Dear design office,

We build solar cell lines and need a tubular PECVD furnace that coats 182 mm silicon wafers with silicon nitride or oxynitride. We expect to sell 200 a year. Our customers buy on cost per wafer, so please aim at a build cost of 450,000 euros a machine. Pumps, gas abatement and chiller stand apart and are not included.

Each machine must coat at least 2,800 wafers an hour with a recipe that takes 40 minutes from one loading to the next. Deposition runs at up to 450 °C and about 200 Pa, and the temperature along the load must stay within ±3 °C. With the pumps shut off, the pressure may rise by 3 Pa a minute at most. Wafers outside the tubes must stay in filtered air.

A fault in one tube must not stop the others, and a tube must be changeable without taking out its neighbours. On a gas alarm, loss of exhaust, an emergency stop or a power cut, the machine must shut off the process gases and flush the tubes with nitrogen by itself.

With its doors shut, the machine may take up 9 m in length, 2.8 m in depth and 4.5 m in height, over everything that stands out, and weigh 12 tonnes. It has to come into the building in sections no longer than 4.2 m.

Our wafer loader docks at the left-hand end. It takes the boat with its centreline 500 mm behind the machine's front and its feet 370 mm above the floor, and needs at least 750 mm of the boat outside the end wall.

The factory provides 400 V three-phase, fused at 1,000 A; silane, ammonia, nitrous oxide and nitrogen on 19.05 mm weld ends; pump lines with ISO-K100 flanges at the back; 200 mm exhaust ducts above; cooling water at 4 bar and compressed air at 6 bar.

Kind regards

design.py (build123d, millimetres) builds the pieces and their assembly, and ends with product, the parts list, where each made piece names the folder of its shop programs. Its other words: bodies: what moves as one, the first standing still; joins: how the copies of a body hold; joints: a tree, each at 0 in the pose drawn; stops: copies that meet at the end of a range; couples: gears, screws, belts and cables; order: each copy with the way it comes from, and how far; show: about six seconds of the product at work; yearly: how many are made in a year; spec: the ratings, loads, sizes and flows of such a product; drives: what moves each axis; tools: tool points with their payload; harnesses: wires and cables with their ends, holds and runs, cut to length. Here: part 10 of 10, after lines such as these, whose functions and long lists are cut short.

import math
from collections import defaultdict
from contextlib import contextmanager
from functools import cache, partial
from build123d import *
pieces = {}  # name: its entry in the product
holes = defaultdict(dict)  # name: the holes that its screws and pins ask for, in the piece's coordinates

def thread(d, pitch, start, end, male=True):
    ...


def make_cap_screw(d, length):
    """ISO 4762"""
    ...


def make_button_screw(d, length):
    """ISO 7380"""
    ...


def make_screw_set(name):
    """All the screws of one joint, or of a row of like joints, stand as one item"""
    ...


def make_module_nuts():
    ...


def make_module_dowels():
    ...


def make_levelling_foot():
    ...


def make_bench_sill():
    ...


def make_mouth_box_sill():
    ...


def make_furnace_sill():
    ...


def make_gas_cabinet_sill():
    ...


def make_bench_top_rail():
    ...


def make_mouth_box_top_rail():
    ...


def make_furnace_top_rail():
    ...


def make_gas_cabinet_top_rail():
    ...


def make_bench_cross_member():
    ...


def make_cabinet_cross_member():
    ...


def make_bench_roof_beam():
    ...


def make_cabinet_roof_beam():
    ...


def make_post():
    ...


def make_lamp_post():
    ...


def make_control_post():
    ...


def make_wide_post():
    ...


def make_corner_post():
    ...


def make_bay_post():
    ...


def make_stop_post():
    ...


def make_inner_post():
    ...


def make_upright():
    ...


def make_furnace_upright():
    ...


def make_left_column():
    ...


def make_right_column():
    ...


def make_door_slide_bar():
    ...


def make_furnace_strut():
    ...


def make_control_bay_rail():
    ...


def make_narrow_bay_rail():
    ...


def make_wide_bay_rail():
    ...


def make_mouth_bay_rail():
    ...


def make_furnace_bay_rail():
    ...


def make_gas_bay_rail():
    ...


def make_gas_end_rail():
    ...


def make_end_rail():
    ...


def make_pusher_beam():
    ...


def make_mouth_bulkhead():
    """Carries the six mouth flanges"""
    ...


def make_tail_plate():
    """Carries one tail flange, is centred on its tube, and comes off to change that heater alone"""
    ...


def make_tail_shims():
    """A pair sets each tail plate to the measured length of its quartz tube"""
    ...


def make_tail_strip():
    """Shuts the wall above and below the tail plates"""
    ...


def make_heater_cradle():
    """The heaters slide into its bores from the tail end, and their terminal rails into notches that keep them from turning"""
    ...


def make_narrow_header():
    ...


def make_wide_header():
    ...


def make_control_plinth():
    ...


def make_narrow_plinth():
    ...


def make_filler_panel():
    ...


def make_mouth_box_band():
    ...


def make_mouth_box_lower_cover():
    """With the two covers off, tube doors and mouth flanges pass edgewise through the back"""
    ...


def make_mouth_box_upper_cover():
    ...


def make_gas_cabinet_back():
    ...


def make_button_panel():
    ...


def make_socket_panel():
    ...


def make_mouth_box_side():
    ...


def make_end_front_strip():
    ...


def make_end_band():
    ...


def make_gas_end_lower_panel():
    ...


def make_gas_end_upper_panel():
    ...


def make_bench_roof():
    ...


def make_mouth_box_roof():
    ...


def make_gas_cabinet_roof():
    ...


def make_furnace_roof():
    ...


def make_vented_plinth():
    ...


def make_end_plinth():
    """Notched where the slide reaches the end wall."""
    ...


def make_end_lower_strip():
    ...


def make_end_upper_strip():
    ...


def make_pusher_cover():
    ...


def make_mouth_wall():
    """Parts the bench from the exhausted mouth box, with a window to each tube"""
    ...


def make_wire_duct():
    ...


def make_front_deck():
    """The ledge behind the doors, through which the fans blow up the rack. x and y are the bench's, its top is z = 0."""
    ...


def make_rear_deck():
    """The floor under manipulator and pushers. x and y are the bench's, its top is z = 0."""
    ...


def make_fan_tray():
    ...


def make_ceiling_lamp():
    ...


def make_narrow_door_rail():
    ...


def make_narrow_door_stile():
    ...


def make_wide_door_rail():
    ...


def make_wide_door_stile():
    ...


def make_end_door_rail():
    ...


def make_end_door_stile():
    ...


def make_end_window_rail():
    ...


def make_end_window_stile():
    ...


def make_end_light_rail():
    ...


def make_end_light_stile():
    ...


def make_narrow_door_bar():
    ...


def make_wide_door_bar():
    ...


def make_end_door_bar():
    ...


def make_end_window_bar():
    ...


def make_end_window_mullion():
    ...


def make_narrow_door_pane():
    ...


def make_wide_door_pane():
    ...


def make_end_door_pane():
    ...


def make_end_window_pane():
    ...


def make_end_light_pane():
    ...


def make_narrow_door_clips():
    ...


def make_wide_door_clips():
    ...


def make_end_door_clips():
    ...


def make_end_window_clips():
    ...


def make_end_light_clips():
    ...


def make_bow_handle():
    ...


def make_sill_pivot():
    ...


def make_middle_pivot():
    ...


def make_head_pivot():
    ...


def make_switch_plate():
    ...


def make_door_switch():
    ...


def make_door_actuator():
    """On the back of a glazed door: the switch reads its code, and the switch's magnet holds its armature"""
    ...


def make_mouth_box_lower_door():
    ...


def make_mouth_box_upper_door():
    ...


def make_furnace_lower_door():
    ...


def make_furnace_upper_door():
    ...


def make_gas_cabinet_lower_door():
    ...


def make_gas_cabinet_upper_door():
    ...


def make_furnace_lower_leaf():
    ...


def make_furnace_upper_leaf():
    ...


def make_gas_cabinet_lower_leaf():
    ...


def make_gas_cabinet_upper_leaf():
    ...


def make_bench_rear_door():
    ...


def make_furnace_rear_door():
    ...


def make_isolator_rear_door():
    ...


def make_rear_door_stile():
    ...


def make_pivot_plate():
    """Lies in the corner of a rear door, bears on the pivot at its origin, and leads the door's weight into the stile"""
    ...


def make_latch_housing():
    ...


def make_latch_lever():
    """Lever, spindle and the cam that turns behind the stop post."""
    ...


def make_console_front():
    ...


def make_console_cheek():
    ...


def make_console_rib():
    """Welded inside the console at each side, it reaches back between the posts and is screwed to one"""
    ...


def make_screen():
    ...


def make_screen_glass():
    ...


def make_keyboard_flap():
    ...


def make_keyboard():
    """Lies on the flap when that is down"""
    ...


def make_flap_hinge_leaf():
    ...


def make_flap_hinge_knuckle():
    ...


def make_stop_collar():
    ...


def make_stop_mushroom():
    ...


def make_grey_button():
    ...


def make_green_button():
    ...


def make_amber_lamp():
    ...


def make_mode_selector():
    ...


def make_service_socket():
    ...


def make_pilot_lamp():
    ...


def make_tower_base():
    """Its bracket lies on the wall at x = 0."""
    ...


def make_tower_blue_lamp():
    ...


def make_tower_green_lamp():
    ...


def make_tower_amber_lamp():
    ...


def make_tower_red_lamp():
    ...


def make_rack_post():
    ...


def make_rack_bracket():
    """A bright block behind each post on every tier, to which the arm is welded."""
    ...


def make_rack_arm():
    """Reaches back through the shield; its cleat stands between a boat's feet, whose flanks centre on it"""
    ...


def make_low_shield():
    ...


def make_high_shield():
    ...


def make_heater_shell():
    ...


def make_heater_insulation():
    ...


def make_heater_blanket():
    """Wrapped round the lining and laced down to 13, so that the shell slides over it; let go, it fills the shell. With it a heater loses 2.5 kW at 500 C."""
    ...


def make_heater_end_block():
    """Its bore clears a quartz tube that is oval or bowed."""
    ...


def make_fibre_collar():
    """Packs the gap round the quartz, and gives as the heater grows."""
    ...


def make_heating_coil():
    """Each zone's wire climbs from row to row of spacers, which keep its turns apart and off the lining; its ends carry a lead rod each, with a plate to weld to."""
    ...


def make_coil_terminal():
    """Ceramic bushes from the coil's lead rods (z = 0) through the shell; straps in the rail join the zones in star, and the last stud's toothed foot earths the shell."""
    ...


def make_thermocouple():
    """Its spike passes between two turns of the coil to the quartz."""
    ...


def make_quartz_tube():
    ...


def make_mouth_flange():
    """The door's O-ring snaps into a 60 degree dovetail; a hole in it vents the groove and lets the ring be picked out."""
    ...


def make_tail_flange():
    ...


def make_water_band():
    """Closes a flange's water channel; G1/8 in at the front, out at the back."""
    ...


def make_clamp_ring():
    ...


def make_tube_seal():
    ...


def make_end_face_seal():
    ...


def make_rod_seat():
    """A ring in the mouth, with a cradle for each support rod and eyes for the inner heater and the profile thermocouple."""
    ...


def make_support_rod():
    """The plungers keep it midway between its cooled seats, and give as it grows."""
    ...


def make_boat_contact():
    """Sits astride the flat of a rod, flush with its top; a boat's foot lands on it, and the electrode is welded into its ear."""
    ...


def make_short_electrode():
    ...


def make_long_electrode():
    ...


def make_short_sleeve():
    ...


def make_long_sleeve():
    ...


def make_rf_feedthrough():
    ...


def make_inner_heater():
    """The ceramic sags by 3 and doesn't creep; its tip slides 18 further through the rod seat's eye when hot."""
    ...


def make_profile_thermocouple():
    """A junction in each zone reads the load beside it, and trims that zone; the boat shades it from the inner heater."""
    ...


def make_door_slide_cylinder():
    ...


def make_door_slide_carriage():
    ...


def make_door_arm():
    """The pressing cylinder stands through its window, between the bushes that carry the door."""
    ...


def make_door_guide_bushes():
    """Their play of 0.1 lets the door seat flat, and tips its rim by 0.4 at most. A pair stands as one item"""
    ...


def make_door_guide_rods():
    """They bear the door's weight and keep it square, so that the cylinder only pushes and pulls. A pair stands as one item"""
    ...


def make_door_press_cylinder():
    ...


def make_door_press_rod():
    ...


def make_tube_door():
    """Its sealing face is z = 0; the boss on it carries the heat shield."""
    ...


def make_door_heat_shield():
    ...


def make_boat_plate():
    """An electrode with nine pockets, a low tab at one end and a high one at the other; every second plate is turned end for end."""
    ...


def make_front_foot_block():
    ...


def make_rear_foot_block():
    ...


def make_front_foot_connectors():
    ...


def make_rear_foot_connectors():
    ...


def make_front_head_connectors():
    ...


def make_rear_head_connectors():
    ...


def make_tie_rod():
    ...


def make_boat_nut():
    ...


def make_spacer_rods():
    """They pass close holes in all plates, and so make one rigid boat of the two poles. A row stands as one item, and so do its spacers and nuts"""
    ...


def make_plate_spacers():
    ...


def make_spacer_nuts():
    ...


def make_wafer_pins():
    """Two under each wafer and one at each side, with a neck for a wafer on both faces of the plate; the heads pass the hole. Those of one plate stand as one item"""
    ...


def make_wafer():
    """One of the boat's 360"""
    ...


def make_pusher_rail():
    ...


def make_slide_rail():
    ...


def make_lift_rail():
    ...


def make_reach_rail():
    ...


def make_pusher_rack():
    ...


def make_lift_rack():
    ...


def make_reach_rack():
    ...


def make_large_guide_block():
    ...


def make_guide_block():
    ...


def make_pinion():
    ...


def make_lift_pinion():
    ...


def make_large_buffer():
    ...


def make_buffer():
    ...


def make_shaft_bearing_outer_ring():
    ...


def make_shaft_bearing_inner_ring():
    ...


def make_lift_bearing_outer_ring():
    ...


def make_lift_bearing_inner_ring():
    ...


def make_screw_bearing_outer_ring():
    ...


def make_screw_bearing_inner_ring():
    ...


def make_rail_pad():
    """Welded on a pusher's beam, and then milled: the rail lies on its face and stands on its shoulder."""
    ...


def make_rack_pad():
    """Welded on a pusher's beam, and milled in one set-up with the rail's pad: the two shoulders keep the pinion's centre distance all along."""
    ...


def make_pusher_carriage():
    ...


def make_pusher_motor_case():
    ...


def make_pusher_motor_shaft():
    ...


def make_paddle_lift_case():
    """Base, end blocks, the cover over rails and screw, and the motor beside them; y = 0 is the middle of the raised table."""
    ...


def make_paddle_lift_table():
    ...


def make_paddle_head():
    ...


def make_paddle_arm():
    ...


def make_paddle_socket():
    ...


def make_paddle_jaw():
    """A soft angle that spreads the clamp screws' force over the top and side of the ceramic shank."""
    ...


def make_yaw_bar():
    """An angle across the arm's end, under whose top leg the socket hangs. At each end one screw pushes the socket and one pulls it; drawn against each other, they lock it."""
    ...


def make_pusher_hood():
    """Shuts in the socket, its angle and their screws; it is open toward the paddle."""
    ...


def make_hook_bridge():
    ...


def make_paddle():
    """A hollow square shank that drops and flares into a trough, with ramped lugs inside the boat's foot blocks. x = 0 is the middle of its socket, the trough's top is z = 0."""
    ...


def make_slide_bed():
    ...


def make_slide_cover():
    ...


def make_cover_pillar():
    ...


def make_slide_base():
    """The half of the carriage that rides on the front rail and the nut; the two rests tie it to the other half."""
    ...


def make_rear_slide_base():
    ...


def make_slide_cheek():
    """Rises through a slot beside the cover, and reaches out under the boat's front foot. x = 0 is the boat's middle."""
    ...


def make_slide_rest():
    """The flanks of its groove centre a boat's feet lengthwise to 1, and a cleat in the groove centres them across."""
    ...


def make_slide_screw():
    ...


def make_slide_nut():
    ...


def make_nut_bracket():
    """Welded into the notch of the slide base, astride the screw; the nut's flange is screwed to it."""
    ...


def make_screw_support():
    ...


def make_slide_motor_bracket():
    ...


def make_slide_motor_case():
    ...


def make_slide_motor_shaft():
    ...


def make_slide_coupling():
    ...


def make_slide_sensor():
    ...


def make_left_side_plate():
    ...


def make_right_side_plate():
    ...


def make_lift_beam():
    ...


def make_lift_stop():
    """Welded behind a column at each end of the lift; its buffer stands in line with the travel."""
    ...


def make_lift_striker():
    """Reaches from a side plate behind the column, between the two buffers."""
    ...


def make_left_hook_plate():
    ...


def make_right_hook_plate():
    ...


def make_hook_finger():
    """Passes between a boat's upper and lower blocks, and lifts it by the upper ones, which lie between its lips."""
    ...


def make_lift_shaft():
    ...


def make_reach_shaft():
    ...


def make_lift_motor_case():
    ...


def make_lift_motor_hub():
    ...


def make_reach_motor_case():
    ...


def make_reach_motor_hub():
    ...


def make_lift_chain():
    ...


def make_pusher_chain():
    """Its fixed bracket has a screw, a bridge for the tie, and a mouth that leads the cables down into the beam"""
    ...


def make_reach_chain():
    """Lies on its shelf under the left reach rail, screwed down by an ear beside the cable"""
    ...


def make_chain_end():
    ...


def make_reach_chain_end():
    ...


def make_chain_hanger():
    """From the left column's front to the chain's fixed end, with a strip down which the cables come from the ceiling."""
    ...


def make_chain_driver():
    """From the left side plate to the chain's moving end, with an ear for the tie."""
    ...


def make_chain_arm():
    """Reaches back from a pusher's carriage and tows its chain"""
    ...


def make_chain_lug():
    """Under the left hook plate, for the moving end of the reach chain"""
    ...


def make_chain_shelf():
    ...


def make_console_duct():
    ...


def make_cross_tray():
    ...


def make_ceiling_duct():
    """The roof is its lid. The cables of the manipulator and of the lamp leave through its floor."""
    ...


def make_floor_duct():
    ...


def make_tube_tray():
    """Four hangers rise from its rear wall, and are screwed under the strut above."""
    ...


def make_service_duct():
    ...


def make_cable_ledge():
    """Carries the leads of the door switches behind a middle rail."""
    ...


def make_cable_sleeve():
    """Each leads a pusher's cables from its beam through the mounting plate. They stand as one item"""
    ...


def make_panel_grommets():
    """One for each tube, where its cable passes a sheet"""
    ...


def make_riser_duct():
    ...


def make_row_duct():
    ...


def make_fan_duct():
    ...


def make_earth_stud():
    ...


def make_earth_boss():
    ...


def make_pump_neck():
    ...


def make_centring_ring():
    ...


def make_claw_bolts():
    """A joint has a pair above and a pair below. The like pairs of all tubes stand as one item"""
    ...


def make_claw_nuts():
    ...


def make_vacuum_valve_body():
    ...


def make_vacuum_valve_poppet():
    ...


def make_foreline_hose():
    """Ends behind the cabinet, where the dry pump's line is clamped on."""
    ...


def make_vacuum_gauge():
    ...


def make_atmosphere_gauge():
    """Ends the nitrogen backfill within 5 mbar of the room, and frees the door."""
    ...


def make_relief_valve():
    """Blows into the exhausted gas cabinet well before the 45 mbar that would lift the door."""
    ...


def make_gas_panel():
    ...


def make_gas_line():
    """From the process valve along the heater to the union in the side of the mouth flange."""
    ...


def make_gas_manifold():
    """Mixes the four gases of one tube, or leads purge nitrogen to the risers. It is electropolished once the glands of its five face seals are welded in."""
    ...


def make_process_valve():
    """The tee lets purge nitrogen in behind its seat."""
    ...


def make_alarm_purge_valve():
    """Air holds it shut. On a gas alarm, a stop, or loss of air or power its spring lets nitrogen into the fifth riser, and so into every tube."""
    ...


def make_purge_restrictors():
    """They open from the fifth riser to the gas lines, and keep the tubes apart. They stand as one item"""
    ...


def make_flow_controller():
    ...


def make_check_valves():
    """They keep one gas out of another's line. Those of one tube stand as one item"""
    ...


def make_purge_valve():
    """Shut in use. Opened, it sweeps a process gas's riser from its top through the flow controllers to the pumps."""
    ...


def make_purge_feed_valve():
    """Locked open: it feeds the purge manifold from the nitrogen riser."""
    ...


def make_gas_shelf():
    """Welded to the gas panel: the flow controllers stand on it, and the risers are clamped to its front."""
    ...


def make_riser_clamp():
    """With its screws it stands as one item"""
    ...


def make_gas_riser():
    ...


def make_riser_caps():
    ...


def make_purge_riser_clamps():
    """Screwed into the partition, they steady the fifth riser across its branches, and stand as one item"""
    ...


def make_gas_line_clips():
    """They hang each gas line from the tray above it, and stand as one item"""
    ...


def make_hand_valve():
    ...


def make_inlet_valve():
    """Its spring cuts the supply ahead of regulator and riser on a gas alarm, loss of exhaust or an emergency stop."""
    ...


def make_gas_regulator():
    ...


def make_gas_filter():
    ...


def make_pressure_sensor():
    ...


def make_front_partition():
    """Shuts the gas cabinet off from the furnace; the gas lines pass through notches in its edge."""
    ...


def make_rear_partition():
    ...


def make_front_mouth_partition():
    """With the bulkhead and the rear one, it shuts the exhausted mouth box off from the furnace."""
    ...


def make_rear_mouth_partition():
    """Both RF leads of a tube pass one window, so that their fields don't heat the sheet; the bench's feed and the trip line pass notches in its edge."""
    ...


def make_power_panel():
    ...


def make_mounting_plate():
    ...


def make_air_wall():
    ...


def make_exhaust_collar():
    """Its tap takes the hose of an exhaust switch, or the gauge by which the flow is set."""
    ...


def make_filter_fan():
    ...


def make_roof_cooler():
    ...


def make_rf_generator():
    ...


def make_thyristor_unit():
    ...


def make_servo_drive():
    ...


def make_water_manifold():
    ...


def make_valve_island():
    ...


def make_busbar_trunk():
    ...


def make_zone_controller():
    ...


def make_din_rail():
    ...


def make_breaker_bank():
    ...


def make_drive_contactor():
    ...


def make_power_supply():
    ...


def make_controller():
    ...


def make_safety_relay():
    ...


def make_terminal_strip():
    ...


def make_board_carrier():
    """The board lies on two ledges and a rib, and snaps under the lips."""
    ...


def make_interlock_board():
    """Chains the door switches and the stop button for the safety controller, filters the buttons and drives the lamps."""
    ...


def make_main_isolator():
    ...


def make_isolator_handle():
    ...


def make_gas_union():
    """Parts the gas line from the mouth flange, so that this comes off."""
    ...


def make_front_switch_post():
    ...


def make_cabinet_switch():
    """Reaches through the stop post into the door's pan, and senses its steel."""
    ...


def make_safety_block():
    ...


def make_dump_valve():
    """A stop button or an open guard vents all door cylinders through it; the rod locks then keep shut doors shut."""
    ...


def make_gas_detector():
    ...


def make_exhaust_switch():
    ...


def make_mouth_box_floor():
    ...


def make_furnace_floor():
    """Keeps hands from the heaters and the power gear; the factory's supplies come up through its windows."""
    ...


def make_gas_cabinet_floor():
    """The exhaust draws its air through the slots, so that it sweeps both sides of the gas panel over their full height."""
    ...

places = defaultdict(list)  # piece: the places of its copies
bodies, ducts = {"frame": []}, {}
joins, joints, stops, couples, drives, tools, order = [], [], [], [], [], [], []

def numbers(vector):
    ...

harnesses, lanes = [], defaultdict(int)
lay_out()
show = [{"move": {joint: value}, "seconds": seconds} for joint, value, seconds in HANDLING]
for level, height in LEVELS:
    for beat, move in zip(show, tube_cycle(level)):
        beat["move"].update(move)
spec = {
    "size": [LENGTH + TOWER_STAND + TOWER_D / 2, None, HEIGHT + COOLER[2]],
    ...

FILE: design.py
for name, entry in pieces.items():  # a bought unit lists the tapped holes that screws go into
    tapped = [thread(h["d"], h["pitch"], h["at"], numbers(Vector(h["at"]) + Vector(h["along"]) * h["depth"]), male=False) for h in holes[name].values() if "pitch" in h]
    if tapped and "bought" in entry:
        entry["threads"] = entry.get("threads", []) + tapped

if __name__ == "__main__":
    assembly = Compound(children=[
        *[place * make_module_nuts() for place in places["Module nuts"]],  # Module nuts
        *[place * make_module_dowels() for place in places["Module dowels"]],  # Module dowels
        *[place * make_levelling_foot() for place in places["Levelling foot"]],  # Levelling foot
        *[place * make_bench_sill() for place in places["Bench sill"]],  # Bench sill
        *[place * make_mouth_box_sill() for place in places["Mouth box sill"]],  # Mouth box sill
        *[place * make_furnace_sill() for place in places["Furnace sill"]],  # Furnace sill
        *[place * make_gas_cabinet_sill() for place in places["Gas cabinet sill"]],  # Gas cabinet sill
        *[place * make_bench_top_rail() for place in places["Bench top rail"]],  # Bench top rail
        *[place * make_mouth_box_top_rail() for place in places["Mouth box top rail"]],  # Mouth box top rail
        *[place * make_furnace_top_rail() for place in places["Furnace top rail"]],  # Furnace top rail
        *[place * make_gas_cabinet_top_rail() for place in places["Gas cabinet top rail"]],  # Gas cabinet top rail
        *[place * make_bench_cross_member() for place in places["Bench cross member"]],  # Bench cross member
        *[place * make_cabinet_cross_member() for place in places["Cabinet cross member"]],  # Cabinet cross member
        *[place * make_bench_roof_beam() for place in places["Bench roof beam"]],  # Bench roof beam
        *[place * make_cabinet_roof_beam() for place in places["Cabinet roof beam"]],  # Cabinet roof beam
        *[place * make_post() for place in places["Post"]],  # Post
        *[place * make_lamp_post() for place in places["Lamp post"]],  # Lamp post
        places["Control post"][0] * make_control_post(),  # Control post-1
        *[place * make_wide_post() for place in places["Wide post"]],  # Wide post
        places["Corner post"][0] * make_corner_post(),  # Corner post-1
        places["Bay post"][0] * make_bay_post(),  # Bay post-1
        *[place * make_stop_post() for place in places["Stop post"]],  # Stop post
        *[place * make_inner_post() for place in places["Inner post"]],  # Inner post
        *[place * make_upright() for place in places["Upright"]],  # Upright
        *[place * make_furnace_upright() for place in places["Furnace upright"]],  # Furnace upright
        places["Left column"][0] * make_left_column(),  # Left column-1
        places["Right column"][0] * make_right_column(),  # Right column-1
        *[place * make_door_slide_bar() for place in places["Door slide bar"]],  # Door slide bar
        *[place * make_furnace_strut() for place in places["Furnace strut"]],  # Furnace strut
        places["Control bay rail"][0] * make_control_bay_rail(),  # Control bay rail-1
        *[place * make_narrow_bay_rail() for place in places["Narrow bay rail"]],  # Narrow bay rail
        *[place * make_wide_bay_rail() for place in places["Wide bay rail"]],  # Wide bay rail
        places["Mouth bay rail"][0] * make_mouth_bay_rail(),  # Mouth bay rail-1
        *[place * make_furnace_bay_rail() for place in places["Furnace bay rail"]],  # Furnace bay rail
        places["Gas bay rail"][0] * make_gas_bay_rail(),  # Gas bay rail-1
        places["Gas end rail"][0] * make_gas_end_rail(),  # Gas end rail-1
        *[place * make_end_rail() for place in places["End rail"]],  # End rail
        *[place * make_pusher_beam() for place in places["Pusher beam"]],  # Pusher beam
        places["Mouth bulkhead"][0] * make_mouth_bulkhead(),  # Mouth bulkhead-1
        *[place * make_tail_plate() for place in places["Tail plate"]],  # Tail plate
        places["Tail shims"][0] * make_tail_shims(),  # Tail shims-1
        *[place * make_tail_strip() for place in places["Tail strip"]],  # Tail strip
        *[place * make_heater_cradle() for place in places["Heater cradle"]],  # Heater cradle
        places["Narrow header"][0] * make_narrow_header(),  # Narrow header-1
        places["Wide header"][0] * make_wide_header(),  # Wide header-1
        places["Control plinth"][0] * make_control_plinth(),  # Control plinth-1
        places["Narrow plinth"][0] * make_narrow_plinth(),  # Narrow plinth-1
        places["Filler panel"][0] * make_filler_panel(),  # Filler panel-1
        places["Mouth box band"][0] * make_mouth_box_band(),  # Mouth box band-1
        places["Mouth box lower cover"][0] * make_mouth_box_lower_cover(),  # Mouth box lower cover-1
        places["Mouth box upper cover"][0] * make_mouth_box_upper_cover(),  # Mouth box upper cover-1
        places["Gas cabinet back"][0] * make_gas_cabinet_back(),  # Gas cabinet back-1
        places["Button panel"][0] * make_button_panel(),  # Button panel-1
        places["Socket panel"][0] * make_socket_panel(),  # Socket panel-1
        places["Mouth box side"][0] * make_mouth_box_side(),  # Mouth box side-1
        places["End front strip"][0] * make_end_front_strip(),  # End front strip-1
        places["End band"][0] * make_end_band(),  # End band-1
        places["Gas end lower panel"][0] * make_gas_end_lower_panel(),  # Gas end lower panel-1
        places["Gas end upper panel"][0] * make_gas_end_upper_panel(),  # Gas end upper panel-1
        places["Bench roof"][0] * make_bench_roof(),  # Bench roof-1
        places["Mouth box roof"][0] * make_mouth_box_roof(),  # Mouth box roof-1
        places["Gas cabinet roof"][0] * make_gas_cabinet_roof(),  # Gas cabinet roof-1
        places["Furnace roof"][0] * make_furnace_roof(),  # Furnace roof-1
        places["Vented plinth"][0] * make_vented_plinth(),  # Vented plinth-1
        places["End plinth"][0] * make_end_plinth(),  # End plinth-1
        places["End lower strip"][0] * make_end_lower_strip(),  # End lower strip-1
        places["End upper strip"][0] * make_end_upper_strip(),  # End upper strip-1
        *[place * make_pusher_cover() for place in places["Pusher cover"]],  # Pusher cover
        places["Mouth wall"][0] * make_mouth_wall(),  # Mouth wall-1
        places["Wire duct"][0] * make_wire_duct(),  # Wire duct-1
        places["Front deck"][0] * make_front_deck(),  # Front deck-1
        places["Rear deck"][0] * make_rear_deck(),  # Rear deck-1
        *[place * make_fan_tray() for place in places["Fan tray"]],  # Fan tray
        places["Ceiling lamp"][0] * make_ceiling_lamp(),  # Ceiling lamp-1
        *[place * make_narrow_door_rail() for place in places["Narrow door rail"]],  # Narrow door rail
        *[place * make_narrow_door_stile() for place in places["Narrow door stile"]],  # Narrow door stile
        *[place * make_wide_door_rail() for place in places["Wide door rail"]],  # Wide door rail
        *[place * make_wide_door_stile() for place in places["Wide door stile"]],  # Wide door stile
        *[place * make_end_door_rail() for place in places["End door rail"]],  # End door rail
        *[place * make_end_door_stile() for place in places["End door stile"]],  # End door stile
        *[place * make_end_window_rail() for place in places["End window rail"]],  # End window rail
        *[place * make_end_window_stile() for place in places["End window stile"]],  # End window stile
        *[place * make_end_light_rail() for place in places["End light rail"]],  # End light rail
        *[place * make_end_light_stile() for place in places["End light stile"]],  # End light stile
        *[place * make_narrow_door_bar() for place in places["Narrow door bar"]],  # Narrow door bar
        *[place * make_wide_door_bar() for place in places["Wide door bar"]],  # Wide door bar
        *[place * make_end_door_bar() for place in places["End door bar"]],  # End door bar
        *[place * make_end_window_bar() for place in places["End window bar"]],  # End window bar
        *[place * make_end_window_mullion() for place in places["End window mullion"]],  # End window mullion
        *[place * make_narrow_door_pane() for place in places["Narrow door pane"]],  # Narrow door pane
        *[place * make_wide_door_pane() for place in places["Wide door pane"]],  # Wide door pane
        *[place * make_end_door_pane() for place in places["End door pane"]],  # End door pane
        places["End window pane"][0] * make_end_window_pane(),  # End window pane-1
        places["End light pane"][0] * make_end_light_pane(),  # End light pane-1
        *[place * make_narrow_door_clips() for place in places["Narrow door clips"]],  # Narrow door clips
        *[place * make_wide_door_clips() for place in places["Wide door clips"]],  # Wide door clips
        *[place * make_end_door_clips() for place in places["End door clips"]],  # End door clips
        places["End window clips"][0] * make_end_window_clips(),  # End window clips-1
        places["End light clips"][0] * make_end_light_clips(),  # End light clips-1
        *[place * make_bow_handle() for place in places["Bow handle"]],  # Bow handle
        *[place * make_sill_pivot() for place in places["Sill pivot"]],  # Sill pivot
        *[place * make_middle_pivot() for place in places["Middle pivot"]],  # Middle pivot
        *[place * make_head_pivot() for place in places["Head pivot"]],  # Head pivot
        *[place * make_switch_plate() for place in places["Switch plate"]],  # Switch plate
        *[place * make_door_switch() for place in places["Door switch"]],  # Door switch
        *[place * make_door_actuator() for place in places["Door actuator"]],  # Door actuator
        places["Mouth box lower door"][0] * make_mouth_box_lower_door(),  # Mouth box lower door-1
        places["Mouth box upper door"][0] * make_mouth_box_upper_door(),  # Mouth box upper door-1
        *[place * make_furnace_lower_door() for place in places["Furnace lower door"]],  # Furnace lower door
        *[place * make_furnace_upper_door() for place in places["Furnace upper door"]],  # Furnace upper door
        places["Gas cabinet lower door"][0] * make_gas_cabinet_lower_door(),  # Gas cabinet lower door-1
        places["Gas cabinet upper door"][0] * make_gas_cabinet_upper_door(),  # Gas cabinet upper door-1
        *[place * make_furnace_lower_leaf() for place in places["Furnace lower leaf"]],  # Furnace lower leaf
        *[place * make_furnace_upper_leaf() for place in places["Furnace upper leaf"]],  # Furnace upper leaf
        places["Gas cabinet lower leaf"][0] * make_gas_cabinet_lower_leaf(),  # Gas cabinet lower leaf-1
        places["Gas cabinet upper leaf"][0] * make_gas_cabinet_upper_leaf(),  # Gas cabinet upper leaf-1
        *[place * make_bench_rear_door() for place in places["Bench rear door"]],  # Bench rear door
        places["Furnace rear door"][0] * make_furnace_rear_door(),  # Furnace rear door-1
        places["Isolator rear door"][0] * make_isolator_rear_door(),  # Isolator rear door-1
        *[place * make_rear_door_stile() for place in places["Rear door stile"]],  # Rear door stile
        *[place * make_pivot_plate() for place in places["Pivot plate"]],  # Pivot plate
        *[place * make_latch_housing() for place in places["Latch housing"]],  # Latch housing
        *[place * make_latch_lever() for place in places["Latch lever"]],  # Latch lever
        places["Console front"][0] * make_console_front(),  # Console front-1
        *[place * make_console_cheek() for place in places["Console cheek"]],  # Console cheek
        *[place * make_console_rib() for place in places["Console rib"]],  # Console rib
        places["Screen"][0] * make_screen(),  # Screen-1
        places["Screen glass"][0] * make_screen_glass(),  # Screen glass-1
        places["Keyboard flap"][0] * make_keyboard_flap(),  # Keyboard flap-1
        places["Keyboard"][0] * make_keyboard(),  # Keyboard-1
        places["Flap hinge leaf"][0] * make_flap_hinge_leaf(),  # Flap hinge leaf-1
        places["Flap hinge knuckle"][0] * make_flap_hinge_knuckle(),  # Flap hinge knuckle-1
        *[place * make_stop_collar() for place in places["Stop collar"]],  # Stop collar
        *[place * make_stop_mushroom() for place in places["Stop mushroom"]],  # Stop mushroom
        *[place * make_grey_button() for place in places["Grey button"]],  # Grey button
        *[place * make_green_button() for place in places["Green button"]],  # Green button
        places["Amber lamp"][0] * make_amber_lamp(),  # Amber lamp-1
        places["Mode selector"][0] * make_mode_selector(),  # Mode selector-1
        *[place * make_service_socket() for place in places["Service socket"]],  # Service socket
        *[place * make_pilot_lamp() for place in places["Pilot lamp"]],  # Pilot lamp
        places["Tower base"][0] * make_tower_base(),  # Tower base-1
        places["Tower blue lamp"][0] * make_tower_blue_lamp(),  # Tower blue lamp-1
        places["Tower green lamp"][0] * make_tower_green_lamp(),  # Tower green lamp-1
        places["Tower amber lamp"][0] * make_tower_amber_lamp(),  # Tower amber lamp-1
        places["Tower red lamp"][0] * make_tower_red_lamp(),  # Tower red lamp-1
        *[place * make_rack_post() for place in places["Rack post"]],  # Rack post
        *[place * make_rack_arm() for place in places["Rack arm"]],  # Rack arm
        *[place * make_rack_bracket() for place in places["Rack bracket"]],  # Rack bracket
        places["Low shield"][0] * make_low_shield(),  # Low shield-1
        *[place * make_high_shield() for place in places["High shield"]],  # High shield
        *[place * make_heater_shell() for place in places["Heater shell"]],  # Heater shell
        *[place * make_heater_insulation() for place in places["Heater insulation"]],  # Heater insulation
        *[place * make_heater_blanket() for place in places["Heater blanket"]],  # Heater blanket
        *[place * make_heater_end_block() for place in places["Heater end block"]],  # Heater end block
        *[place * make_fibre_collar() for place in places["Fibre collar"]],  # Fibre collar
        *[place * make_heating_coil() for place in places["Heating coil"]],  # Heating coil
        *[place * make_coil_terminal() for place in places["Coil terminal"]],  # Coil terminal
        *[place * make_thermocouple() for place in places["Thermocouple"]],  # Thermocouple
        *[place * make_quartz_tube() for place in places["Quartz tube"]],  # Quartz tube
        *[place * make_mouth_flange() for place in places["Mouth flange"]],  # Mouth flange
        *[place * make_tail_flange() for place in places["Tail flange"]],  # Tail flange
        *[place * make_water_band() for place in places["Water band"]],  # Water band
        *[place * make_clamp_ring() for place in places["Clamp ring"]],  # Clamp ring
        *[place * make_tube_seal() for place in places["Tube seal"]],  # Tube seal
        *[place * make_end_face_seal() for place in places["End face seal"]],  # End face seal
        *[place * make_rod_seat() for place in places["Rod seat"]],  # Rod seat
        *[place * make_support_rod() for place in places["Support rod"]],  # Support rod
        *[place * make_boat_contact() for place in places["Boat contact"]],  # Boat contact
        *[place * make_short_electrode() for place in places["Short electrode"]],  # Short electrode
        *[place * make_long_electrode() for place in places["Long electrode"]],  # Long electrode
        *[place * make_short_sleeve() for place in places["Short sleeve"]],  # Short sleeve
        *[place * make_long_sleeve() for place in places["Long sleeve"]],  # Long sleeve
        *[place * make_rf_feedthrough() for place in places["RF feedthrough"]],  # RF feedthrough
        *[place * make_inner_heater() for place in places["Inner heater"]],  # Inner heater
        *[place * make_profile_thermocouple() for place in places["Profile thermocouple"]],  # Profile thermocouple
        *[place * make_door_slide_cylinder() for place in places["Door slide cylinder"]],  # Door slide cylinder
        *[place * make_door_slide_carriage() for place in places["Door slide carriage"]],  # Door slide carriage
        *[place * make_door_arm() for place in places["Door arm"]],  # Door arm
        *[place * make_door_guide_bushes() for place in places["Door guide bushes"]],  # Door guide bushes
        *[place * make_door_guide_rods() for place in places["Door guide rods"]],  # Door guide rods
        *[place * make_door_press_cylinder() for place in places["Door press cylinder"]],  # Door press cylinder
        *[place * make_door_press_rod() for place in places["Door press rod"]],  # Door press rod
        *[place * make_tube_door() for place in places["Tube door"]],  # Tube door
        *[place * make_door_heat_shield() for place in places["Door heat shield"]],  # Door heat shield
        *[place * make_boat_plate() for place in places["Boat plate"]],  # Boat plate
        places["Front foot block"][0] * make_front_foot_block(),  # Front foot block-1
        places["Rear foot block"][0] * make_rear_foot_block(),  # Rear foot block-1
        places["Front foot connectors"][0] * make_front_foot_connectors(),  # Front foot connectors-1
        places["Rear foot connectors"][0] * make_rear_foot_connectors(),  # Rear foot connectors-1
        places["Front head connectors"][0] * make_front_head_connectors(),  # Front head connectors-1
        places["Rear head connectors"][0] * make_rear_head_connectors(),  # Rear head connectors-1
        *[place * make_tie_rod() for place in places["Tie rod"]],  # Tie rod
        *[place * make_boat_nut() for place in places["Boat nut"]],  # Boat nut
        *[place * make_spacer_rods() for place in places["Spacer rods"]],  # Spacer rods
        *[place * make_plate_spacers() for place in places["Plate spacers"]],  # Plate spacers
        *[place * make_spacer_nuts() for place in places["Spacer nuts"]],  # Spacer nuts
        *[place * make_wafer_pins() for place in places["Wafer pins"]],  # Wafer pins
        places["Wafer"][0] * make_wafer(),  # Wafer-1
        *[place * make_pusher_rail() for place in places["Pusher rail"]],  # Pusher rail
        *[place * make_slide_rail() for place in places["Slide rail"]],  # Slide rail
        *[place * make_lift_rail() for place in places["Lift rail"]],  # Lift rail
        *[place * make_reach_rail() for place in places["Reach rail"]],  # Reach rail
        *[place * make_pusher_rack() for place in places["Pusher rack"]],  # Pusher rack
        *[place * make_lift_rack() for place in places["Lift rack"]],  # Lift rack
        *[place * make_reach_rack() for place in places["Reach rack"]],  # Reach rack
        *[place * make_large_guide_block() for place in places["Large guide block"]],  # Large guide block
        *[place * make_guide_block() for place in places["Guide block"]],  # Guide block
        *[place * make_pinion() for place in places["Pinion"]],  # Pinion
        *[place * make_lift_pinion() for place in places["Lift pinion"]],  # Lift pinion
        *[place * make_large_buffer() for place in places["Large buffer"]],  # Large buffer
        *[place * make_buffer() for place in places["Buffer"]],  # Buffer
        places["Shaft bearing outer ring"][0] * make_shaft_bearing_outer_ring(),  # Shaft bearing outer ring-1
        places["Shaft bearing inner ring"][0] * make_shaft_bearing_inner_ring(),  # Shaft bearing inner ring-1
        places["Lift bearing outer ring"][0] * make_lift_bearing_outer_ring(),  # Lift bearing outer ring-1
        places["Lift bearing inner ring"][0] * make_lift_bearing_inner_ring(),  # Lift bearing inner ring-1
        *[place * make_screw_bearing_outer_ring() for place in places["Screw bearing outer ring"]],  # Screw bearing outer ring
        *[place * make_screw_bearing_inner_ring() for place in places["Screw bearing inner ring"]],  # Screw bearing inner ring
        *[place * make_rail_pad() for place in places["Rail pad"]],  # Rail pad
        *[place * make_rack_pad() for place in places["Rack pad"]],  # Rack pad
        *[place * make_pusher_carriage() for place in places["Pusher carriage"]],  # Pusher carriage
        *[place * make_pusher_motor_case() for place in places["Pusher motor case"]],  # Pusher motor case
        *[place * make_pusher_motor_shaft() for place in places["Pusher motor shaft"]],  # Pusher motor shaft
        *[place * make_paddle_lift_case() for place in places["Paddle lift case"]],  # Paddle lift case
        *[place * make_paddle_lift_table() for place in places["Paddle lift table"]],  # Paddle lift table
        *[place * make_paddle_head() for place in places["Paddle head"]],  # Paddle head
        *[place * make_paddle_arm() for place in places["Paddle arm"]],  # Paddle arm
        *[place * make_paddle_socket() for place in places["Paddle socket"]],  # Paddle socket
        *[place * make_paddle_jaw() for place in places["Paddle jaw"]],  # Paddle jaw
        *[place * make_yaw_bar() for place in places["Yaw bar"]],  # Yaw bar
        *[place * make_pusher_hood() for place in places["Pusher hood"]],  # Pusher hood
        places["Hook bridge"][0] * make_hook_bridge(),  # Hook bridge-1
        *[place * make_paddle() for place in places["Paddle"]],  # Paddle
        places["Slide bed"][0] * make_slide_bed(),  # Slide bed-1
        places["Slide cover"][0] * make_slide_cover(),  # Slide cover-1
        *[place * make_cover_pillar() for place in places["Cover pillar"]],  # Cover pillar
        places["Slide base"][0] * make_slide_base(),  # Slide base-1
        places["Rear slide base"][0] * make_rear_slide_base(),  # Rear slide base-1
        *[place * make_slide_cheek() for place in places["Slide cheek"]],  # Slide cheek
        *[place * make_slide_rest() for place in places["Slide rest"]],  # Slide rest
        places["Slide screw"][0] * make_slide_screw(),  # Slide screw-1
        places["Slide nut"][0] * make_slide_nut(),  # Slide nut-1
        places["Nut bracket"][0] * make_nut_bracket(),  # Nut bracket-1
        *[place * make_screw_support() for place in places["Screw support"]],  # Screw support
        places["Slide motor bracket"][0] * make_slide_motor_bracket(),  # Slide motor bracket-1
        places["Slide motor case"][0] * make_slide_motor_case(),  # Slide motor case-1
        places["Slide motor shaft"][0] * make_slide_motor_shaft(),  # Slide motor shaft-1
        places["Slide coupling"][0] * make_slide_coupling(),  # Slide coupling-1
        places["Slide sensor"][0] * make_slide_sensor(),  # Slide sensor-1
        places["Left side plate"][0] * make_left_side_plate(),  # Left side plate-1
        places["Right side plate"][0] * make_right_side_plate(),  # Right side plate-1
        places["Lift beam"][0] * make_lift_beam(),  # Lift beam-1
        *[place * make_lift_stop() for place in places["Lift stop"]],  # Lift stop
        *[place * make_lift_striker() for place in places["Lift striker"]],  # Lift striker
        places["Left hook plate"][0] * make_left_hook_plate(),  # Left hook plate-1
        places["Right hook plate"][0] * make_right_hook_plate(),  # Right hook plate-1
        *[place * make_hook_finger() for place in places["Hook finger"]],  # Hook finger
        places["Lift shaft"][0] * make_lift_shaft(),  # Lift shaft-1
        places["Reach shaft"][0] * make_reach_shaft(),  # Reach shaft-1
        places["Lift motor case"][0] * make_lift_motor_case(),  # Lift motor case-1
        places["Lift motor hub"][0] * make_lift_motor_hub(),  # Lift motor hub-1
        places["Reach motor case"][0] * make_reach_motor_case(),  # Reach motor case-1
        places["Reach motor hub"][0] * make_reach_motor_hub(),  # Reach motor hub-1
        places["Lift chain"][0] * make_lift_chain(),  # Lift chain-1
        *[place * make_pusher_chain() for place in places["Pusher chain"]],  # Pusher chain
        places["Reach chain"][0] * make_reach_chain(),  # Reach chain-1
        *[place * make_chain_end() for place in places["Chain end"]],  # Chain end
        places["Reach chain end"][0] * make_reach_chain_end(),  # Reach chain end-1
        places["Chain hanger"][0] * make_chain_hanger(),  # Chain hanger-1
        places["Chain driver"][0] * make_chain_driver(),  # Chain driver-1
        *[place * make_chain_arm() for place in places["Chain arm"]],  # Chain arm
        places["Chain lug"][0] * make_chain_lug(),  # Chain lug-1
        places["Chain shelf"][0] * make_chain_shelf(),  # Chain shelf-1
        places["Console duct"][0] * make_console_duct(),  # Console duct-1
        places["Cross tray"][0] * make_cross_tray(),  # Cross tray-1
        places["Ceiling duct"][0] * make_ceiling_duct(),  # Ceiling duct-1
        places["Floor duct"][0] * make_floor_duct(),  # Floor duct-1
        *[place * make_tube_tray() for place in places["Tube tray"]],  # Tube tray
        places["Service duct"][0] * make_service_duct(),  # Service duct-1
        *[place * make_cable_ledge() for place in places["Cable ledge"]],  # Cable ledge
        places["Cable sleeve"][0] * make_cable_sleeve(),  # Cable sleeve-1
        *[place * make_panel_grommets() for place in places["Panel grommets"]],  # Panel grommets
        places["Riser duct"][0] * make_riser_duct(),  # Riser duct-1
        *[place * make_row_duct() for place in places["Row duct"]],  # Row duct
        places["Fan duct"][0] * make_fan_duct(),  # Fan duct-1
        places["Earth stud"][0] * make_earth_stud(),  # Earth stud-1
        places["Earth boss"][0] * make_earth_boss(),  # Earth boss-1
        *[place * make_pump_neck() for place in places["Pump neck"]],  # Pump neck
        *[place * make_centring_ring() for place in places["Centring ring"]],  # Centring ring
        *[place * make_claw_bolts() for place in places["Claw bolts"]],  # Claw bolts
        *[place * make_claw_nuts() for place in places["Claw nuts"]],  # Claw nuts
        *[place * make_vacuum_valve_body() for place in places["Vacuum valve body"]],  # Vacuum valve body
        *[place * make_vacuum_valve_poppet() for place in places["Vacuum valve poppet"]],  # Vacuum valve poppet
        *[place * make_foreline_hose() for place in places["Foreline hose"]],  # Foreline hose
        *[place * make_vacuum_gauge() for place in places["Vacuum gauge"]],  # Vacuum gauge
        *[place * make_atmosphere_gauge() for place in places["Atmosphere gauge"]],  # Atmosphere gauge
        *[place * make_relief_valve() for place in places["Relief valve"]],  # Relief valve
        places["Gas panel"][0] * make_gas_panel(),  # Gas panel-1
        *[place * make_gas_line() for place in places["Gas line"]],  # Gas line
        *[place * make_gas_manifold() for place in places["Gas manifold"]],  # Gas manifold
        *[place * make_process_valve() for place in places["Process valve"]],  # Process valve
        places["Alarm purge valve"][0] * make_alarm_purge_valve(),  # Alarm purge valve-1
        places["Purge restrictors"][0] * make_purge_restrictors(),  # Purge restrictors-1
        *[place * make_flow_controller() for place in places["Flow controller"]],  # Flow controller
        *[place * make_check_valves() for place in places["Check valves"]],  # Check valves
        *[place * make_purge_valve() for place in places["Purge valve"]],  # Purge valve
        places["Purge feed valve"][0] * make_purge_feed_valve(),  # Purge feed valve-1
        *[place * make_gas_shelf() for place in places["Gas shelf"]],  # Gas shelf
        *[place * make_riser_clamp() for place in places["Riser clamp"]],  # Riser clamp
        *[place * make_gas_riser() for place in places["Gas riser"]],  # Gas riser
        places["Riser caps"][0] * make_riser_caps(),  # Riser caps-1
        places["Purge riser clamps"][0] * make_purge_riser_clamps(),  # Purge riser clamps-1
        places["Gas line clips"][0] * make_gas_line_clips(),  # Gas line clips-1
        *[place * make_hand_valve() for place in places["Hand valve"]],  # Hand valve
        *[place * make_inlet_valve() for place in places["Inlet valve"]],  # Inlet valve
        *[place * make_gas_regulator() for place in places["Gas regulator"]],  # Gas regulator
        *[place * make_gas_filter() for place in places["Gas filter"]],  # Gas filter
        *[place * make_pressure_sensor() for place in places["Pressure sensor"]],  # Pressure sensor
        places["Front partition"][0] * make_front_partition(),  # Front partition-1
        places["Rear partition"][0] * make_rear_partition(),  # Rear partition-1
        places["Front mouth partition"][0] * make_front_mouth_partition(),  # Front mouth partition-1
        places["Rear mouth partition"][0] * make_rear_mouth_partition(),  # Rear mouth partition-1
        places["Power panel"][0] * make_power_panel(),  # Power panel-1
        places["Mounting plate"][0] * make_mounting_plate(),  # Mounting plate-1
        *[place * make_air_wall() for place in places["Air wall"]],  # Air wall
        *[place * make_exhaust_collar() for place in places["Exhaust collar"]],  # Exhaust collar
        *[place * make_filter_fan() for place in places["Filter fan"]],  # Filter fan
        places["Roof cooler"][0] * make_roof_cooler(),  # Roof cooler-1

        *[place * make_rf_generator() for place in places["RF generator"]],  # RF generator
        *[place * make_thyristor_unit() for place in places["Thyristor unit"]],  # Thyristor unit
        *[place * make_servo_drive() for place in places["Servo drive"]],  # Servo drive
        places["Water manifold"][0] * make_water_manifold(),  # Water manifold-1
        places["Valve island"][0] * make_valve_island(),  # Valve island-1
        places["Busbar trunk"][0] * make_busbar_trunk(),  # Busbar trunk-1
        places["Zone controller"][0] * make_zone_controller(),  # Zone controller-1
        *[place * make_din_rail() for place in places["DIN rail"]],  # DIN rail
        places["Breaker bank"][0] * make_breaker_bank(),  # Breaker bank-1
        places["Drive contactor"][0] * make_drive_contactor(),  # Drive contactor-1
        places["Power supply"][0] * make_power_supply(),  # Power supply-1
        places["Controller"][0] * make_controller(),  # Controller-1
        places["Safety relay"][0] * make_safety_relay(),  # Safety relay-1
        places["Terminal strip"][0] * make_terminal_strip(),  # Terminal strip-1
        places["Board carrier"][0] * make_board_carrier(),  # Board carrier-1
        places["Interlock board"][0] * make_interlock_board(),  # Interlock board-1
        places["Main isolator"][0] * make_main_isolator(),  # Main isolator-1
        places["Isolator handle"][0] * make_isolator_handle(),  # Isolator handle-1
        *[place * make_gas_union() for place in places["Gas union"]],  # Gas union
        *[place * make_front_switch_post() for place in places["Front switch post"]],  # Front switch post
        *[place * make_cabinet_switch() for place in places["Cabinet switch"]],  # Cabinet switch
        places["Safety block"][0] * make_safety_block(),  # Safety block-1
        places["Dump valve"][0] * make_dump_valve(),  # Dump valve-1
        *[place * make_gas_detector() for place in places["Gas detector"]],  # Gas detector
        *[place * make_exhaust_switch() for place in places["Exhaust switch"]],  # Exhaust switch
        places["Mouth box floor"][0] * make_mouth_box_floor(),  # Mouth box floor-1
        places["Furnace floor"][0] * make_furnace_floor(),  # Furnace floor-1
        places["Gas cabinet floor"][0] * make_gas_cabinet_floor(),  # Gas cabinet floor-1
        places["Bench unit screws"][0] * make_screw_set("Bench unit screws"),  # Bench unit screws-1
        *[place * make_button_screw(5, 10) for place in places["Button screw M5x10"]],  # Button screw M5x10
        places["Slide rail screws"][0] * make_screw_set("Slide rail screws"),  # Slide rail screws-1
        *[place * make_cap_screw(5, 20) for place in places["Cap screw M5x20"]],  # Cap screw M5x20
        places["Screw support screws"][0] * make_screw_set("Screw support screws"),  # Screw support screws-1
        places["Slide block screws"][0] * make_screw_set("Slide block screws"),  # Slide block screws-1
        *[place * make_cap_screw(8, 20) for place in places["Cap screw M8x20"]],  # Cap screw M8x20
        places["Slide cover screws"][0] * make_screw_set("Slide cover screws"),  # Slide cover screws-1
        *[place * make_screw_set("Lift rail screws") for place in places["Lift rail screws"]],  # Lift rail screws
        *[place * make_screw_set("Lift rack screws") for place in places["Lift rack screws"]],  # Lift rack screws
        *[place * make_screw_set("Reach rail screws") for place in places["Reach rail screws"]],  # Reach rail screws
        *[place * make_screw_set("Reach rack screws") for place in places["Reach rack screws"]],  # Reach rack screws
        *[place * make_screw_set("Manipulator block screws") for place in places["Manipulator block screws"]],  # Manipulator block screws
        *[place * make_cap_screw(4, 6) for place in places["Cap screw M4x6"]],  # Cap screw M4x6
        *[place * make_screw_set("Lift beam screws") for place in places["Lift beam screws"]],  # Lift beam screws
        *[place * make_screw_set("Gearbox screws") for place in places["Gearbox screws"]],  # Gearbox screws
        places["Pusher rail screws"][0] * make_screw_set("Pusher rail screws"),  # Pusher rail screws-1
        places["Pusher rack screws"][0] * make_screw_set("Pusher rack screws"),  # Pusher rack screws-1
        *[place * make_screw_set("Lift table screws") for place in places["Lift table screws"]],  # Lift table screws
        *[place * make_screw_set("Pusher block screws") for place in places["Pusher block screws"]],  # Pusher block screws
        *[place * make_screw_set("Socket screws") for place in places["Socket screws"]],  # Socket screws
        *[place * make_screw_set("Yaw screws") for place in places["Yaw screws"]],  # Yaw screws
        *[place * make_screw_set("Paddle head screws") for place in places["Paddle head screws"]],  # Paddle head screws
        *[place * make_screw_set("Jaw top screws") for place in places["Jaw top screws"]],  # Jaw top screws
        *[place * make_screw_set("Jaw side screws") for place in places["Jaw side screws"]],  # Jaw side screws
        *[place * make_screw_set("Hood screws") for place in places["Hood screws"]],  # Hood screws
        places["Door slide screws"][0] * make_screw_set("Door slide screws"),  # Door slide screws-1
        *[place * make_screw_set("Door press screws") for place in places["Door press screws"]],  # Door press screws
        *[place * make_screw_set("Door arm screws") for place in places["Door arm screws"]],  # Door arm screws
        *[place * make_screw_set("Module screws") for place in places["Module screws"]],  # Module screws
        places["Tail plate screws"][0] * make_screw_set("Tail plate screws"),  # Tail plate screws-1
        *[place * make_screw_set("Seal screws") for place in places["Seal screws"]],  # Seal screws
        *[place * make_screw_set("Flange screws") for place in places["Flange screws"]],  # Flange screws
        places["Strut screws"][0] * make_screw_set("Strut screws"),  # Strut screws-1
        places["Service screws"][0] * make_screw_set("Service screws"),  # Service screws-1
        places["Power panel screws"][0] * make_screw_set("Power panel screws"),  # Power panel screws-1
        places["Tray screws"][0] * make_screw_set("Tray screws"),  # Tray screws-1
        places["Gas line clip screws"][0] * make_screw_set("Gas line clip screws"),  # Gas line clip screws-1
        places["Manifold screws"][0] * make_screw_set("Manifold screws"),  # Manifold screws-1
        places["Controller screws"][0] * make_screw_set("Controller screws"),  # Controller screws-1
        *[place * make_screw_set("Front panel screws") for place in places["Front panel screws"]],  # Front panel screws
        places["Pusher cover screws"][0] * make_screw_set("Pusher cover screws"),  # Pusher cover screws-1
        *[place * make_screw_set("Panel screws") for place in places["Panel screws"]],  # Panel screws
        places["Roof screws"][0] * make_screw_set("Roof screws"),  # Roof screws-1
        *[place * make_screw_set("Window screws") for place in places["Window screws"]],  # Window screws
    ])

product = {
    "name": "Six-tube PECVD furnace",
    "yearly": 200,
    "pieces": pieces,
    "bodies": bodies,
    "joins": joins,
    "joints": joints,
    "stops": stops,
    "couples": couples,
    "drives": drives,
    "tools": tools,
    "order": order,
    "harnesses": harnesses,
    "show": show,
    "spec": spec,
}
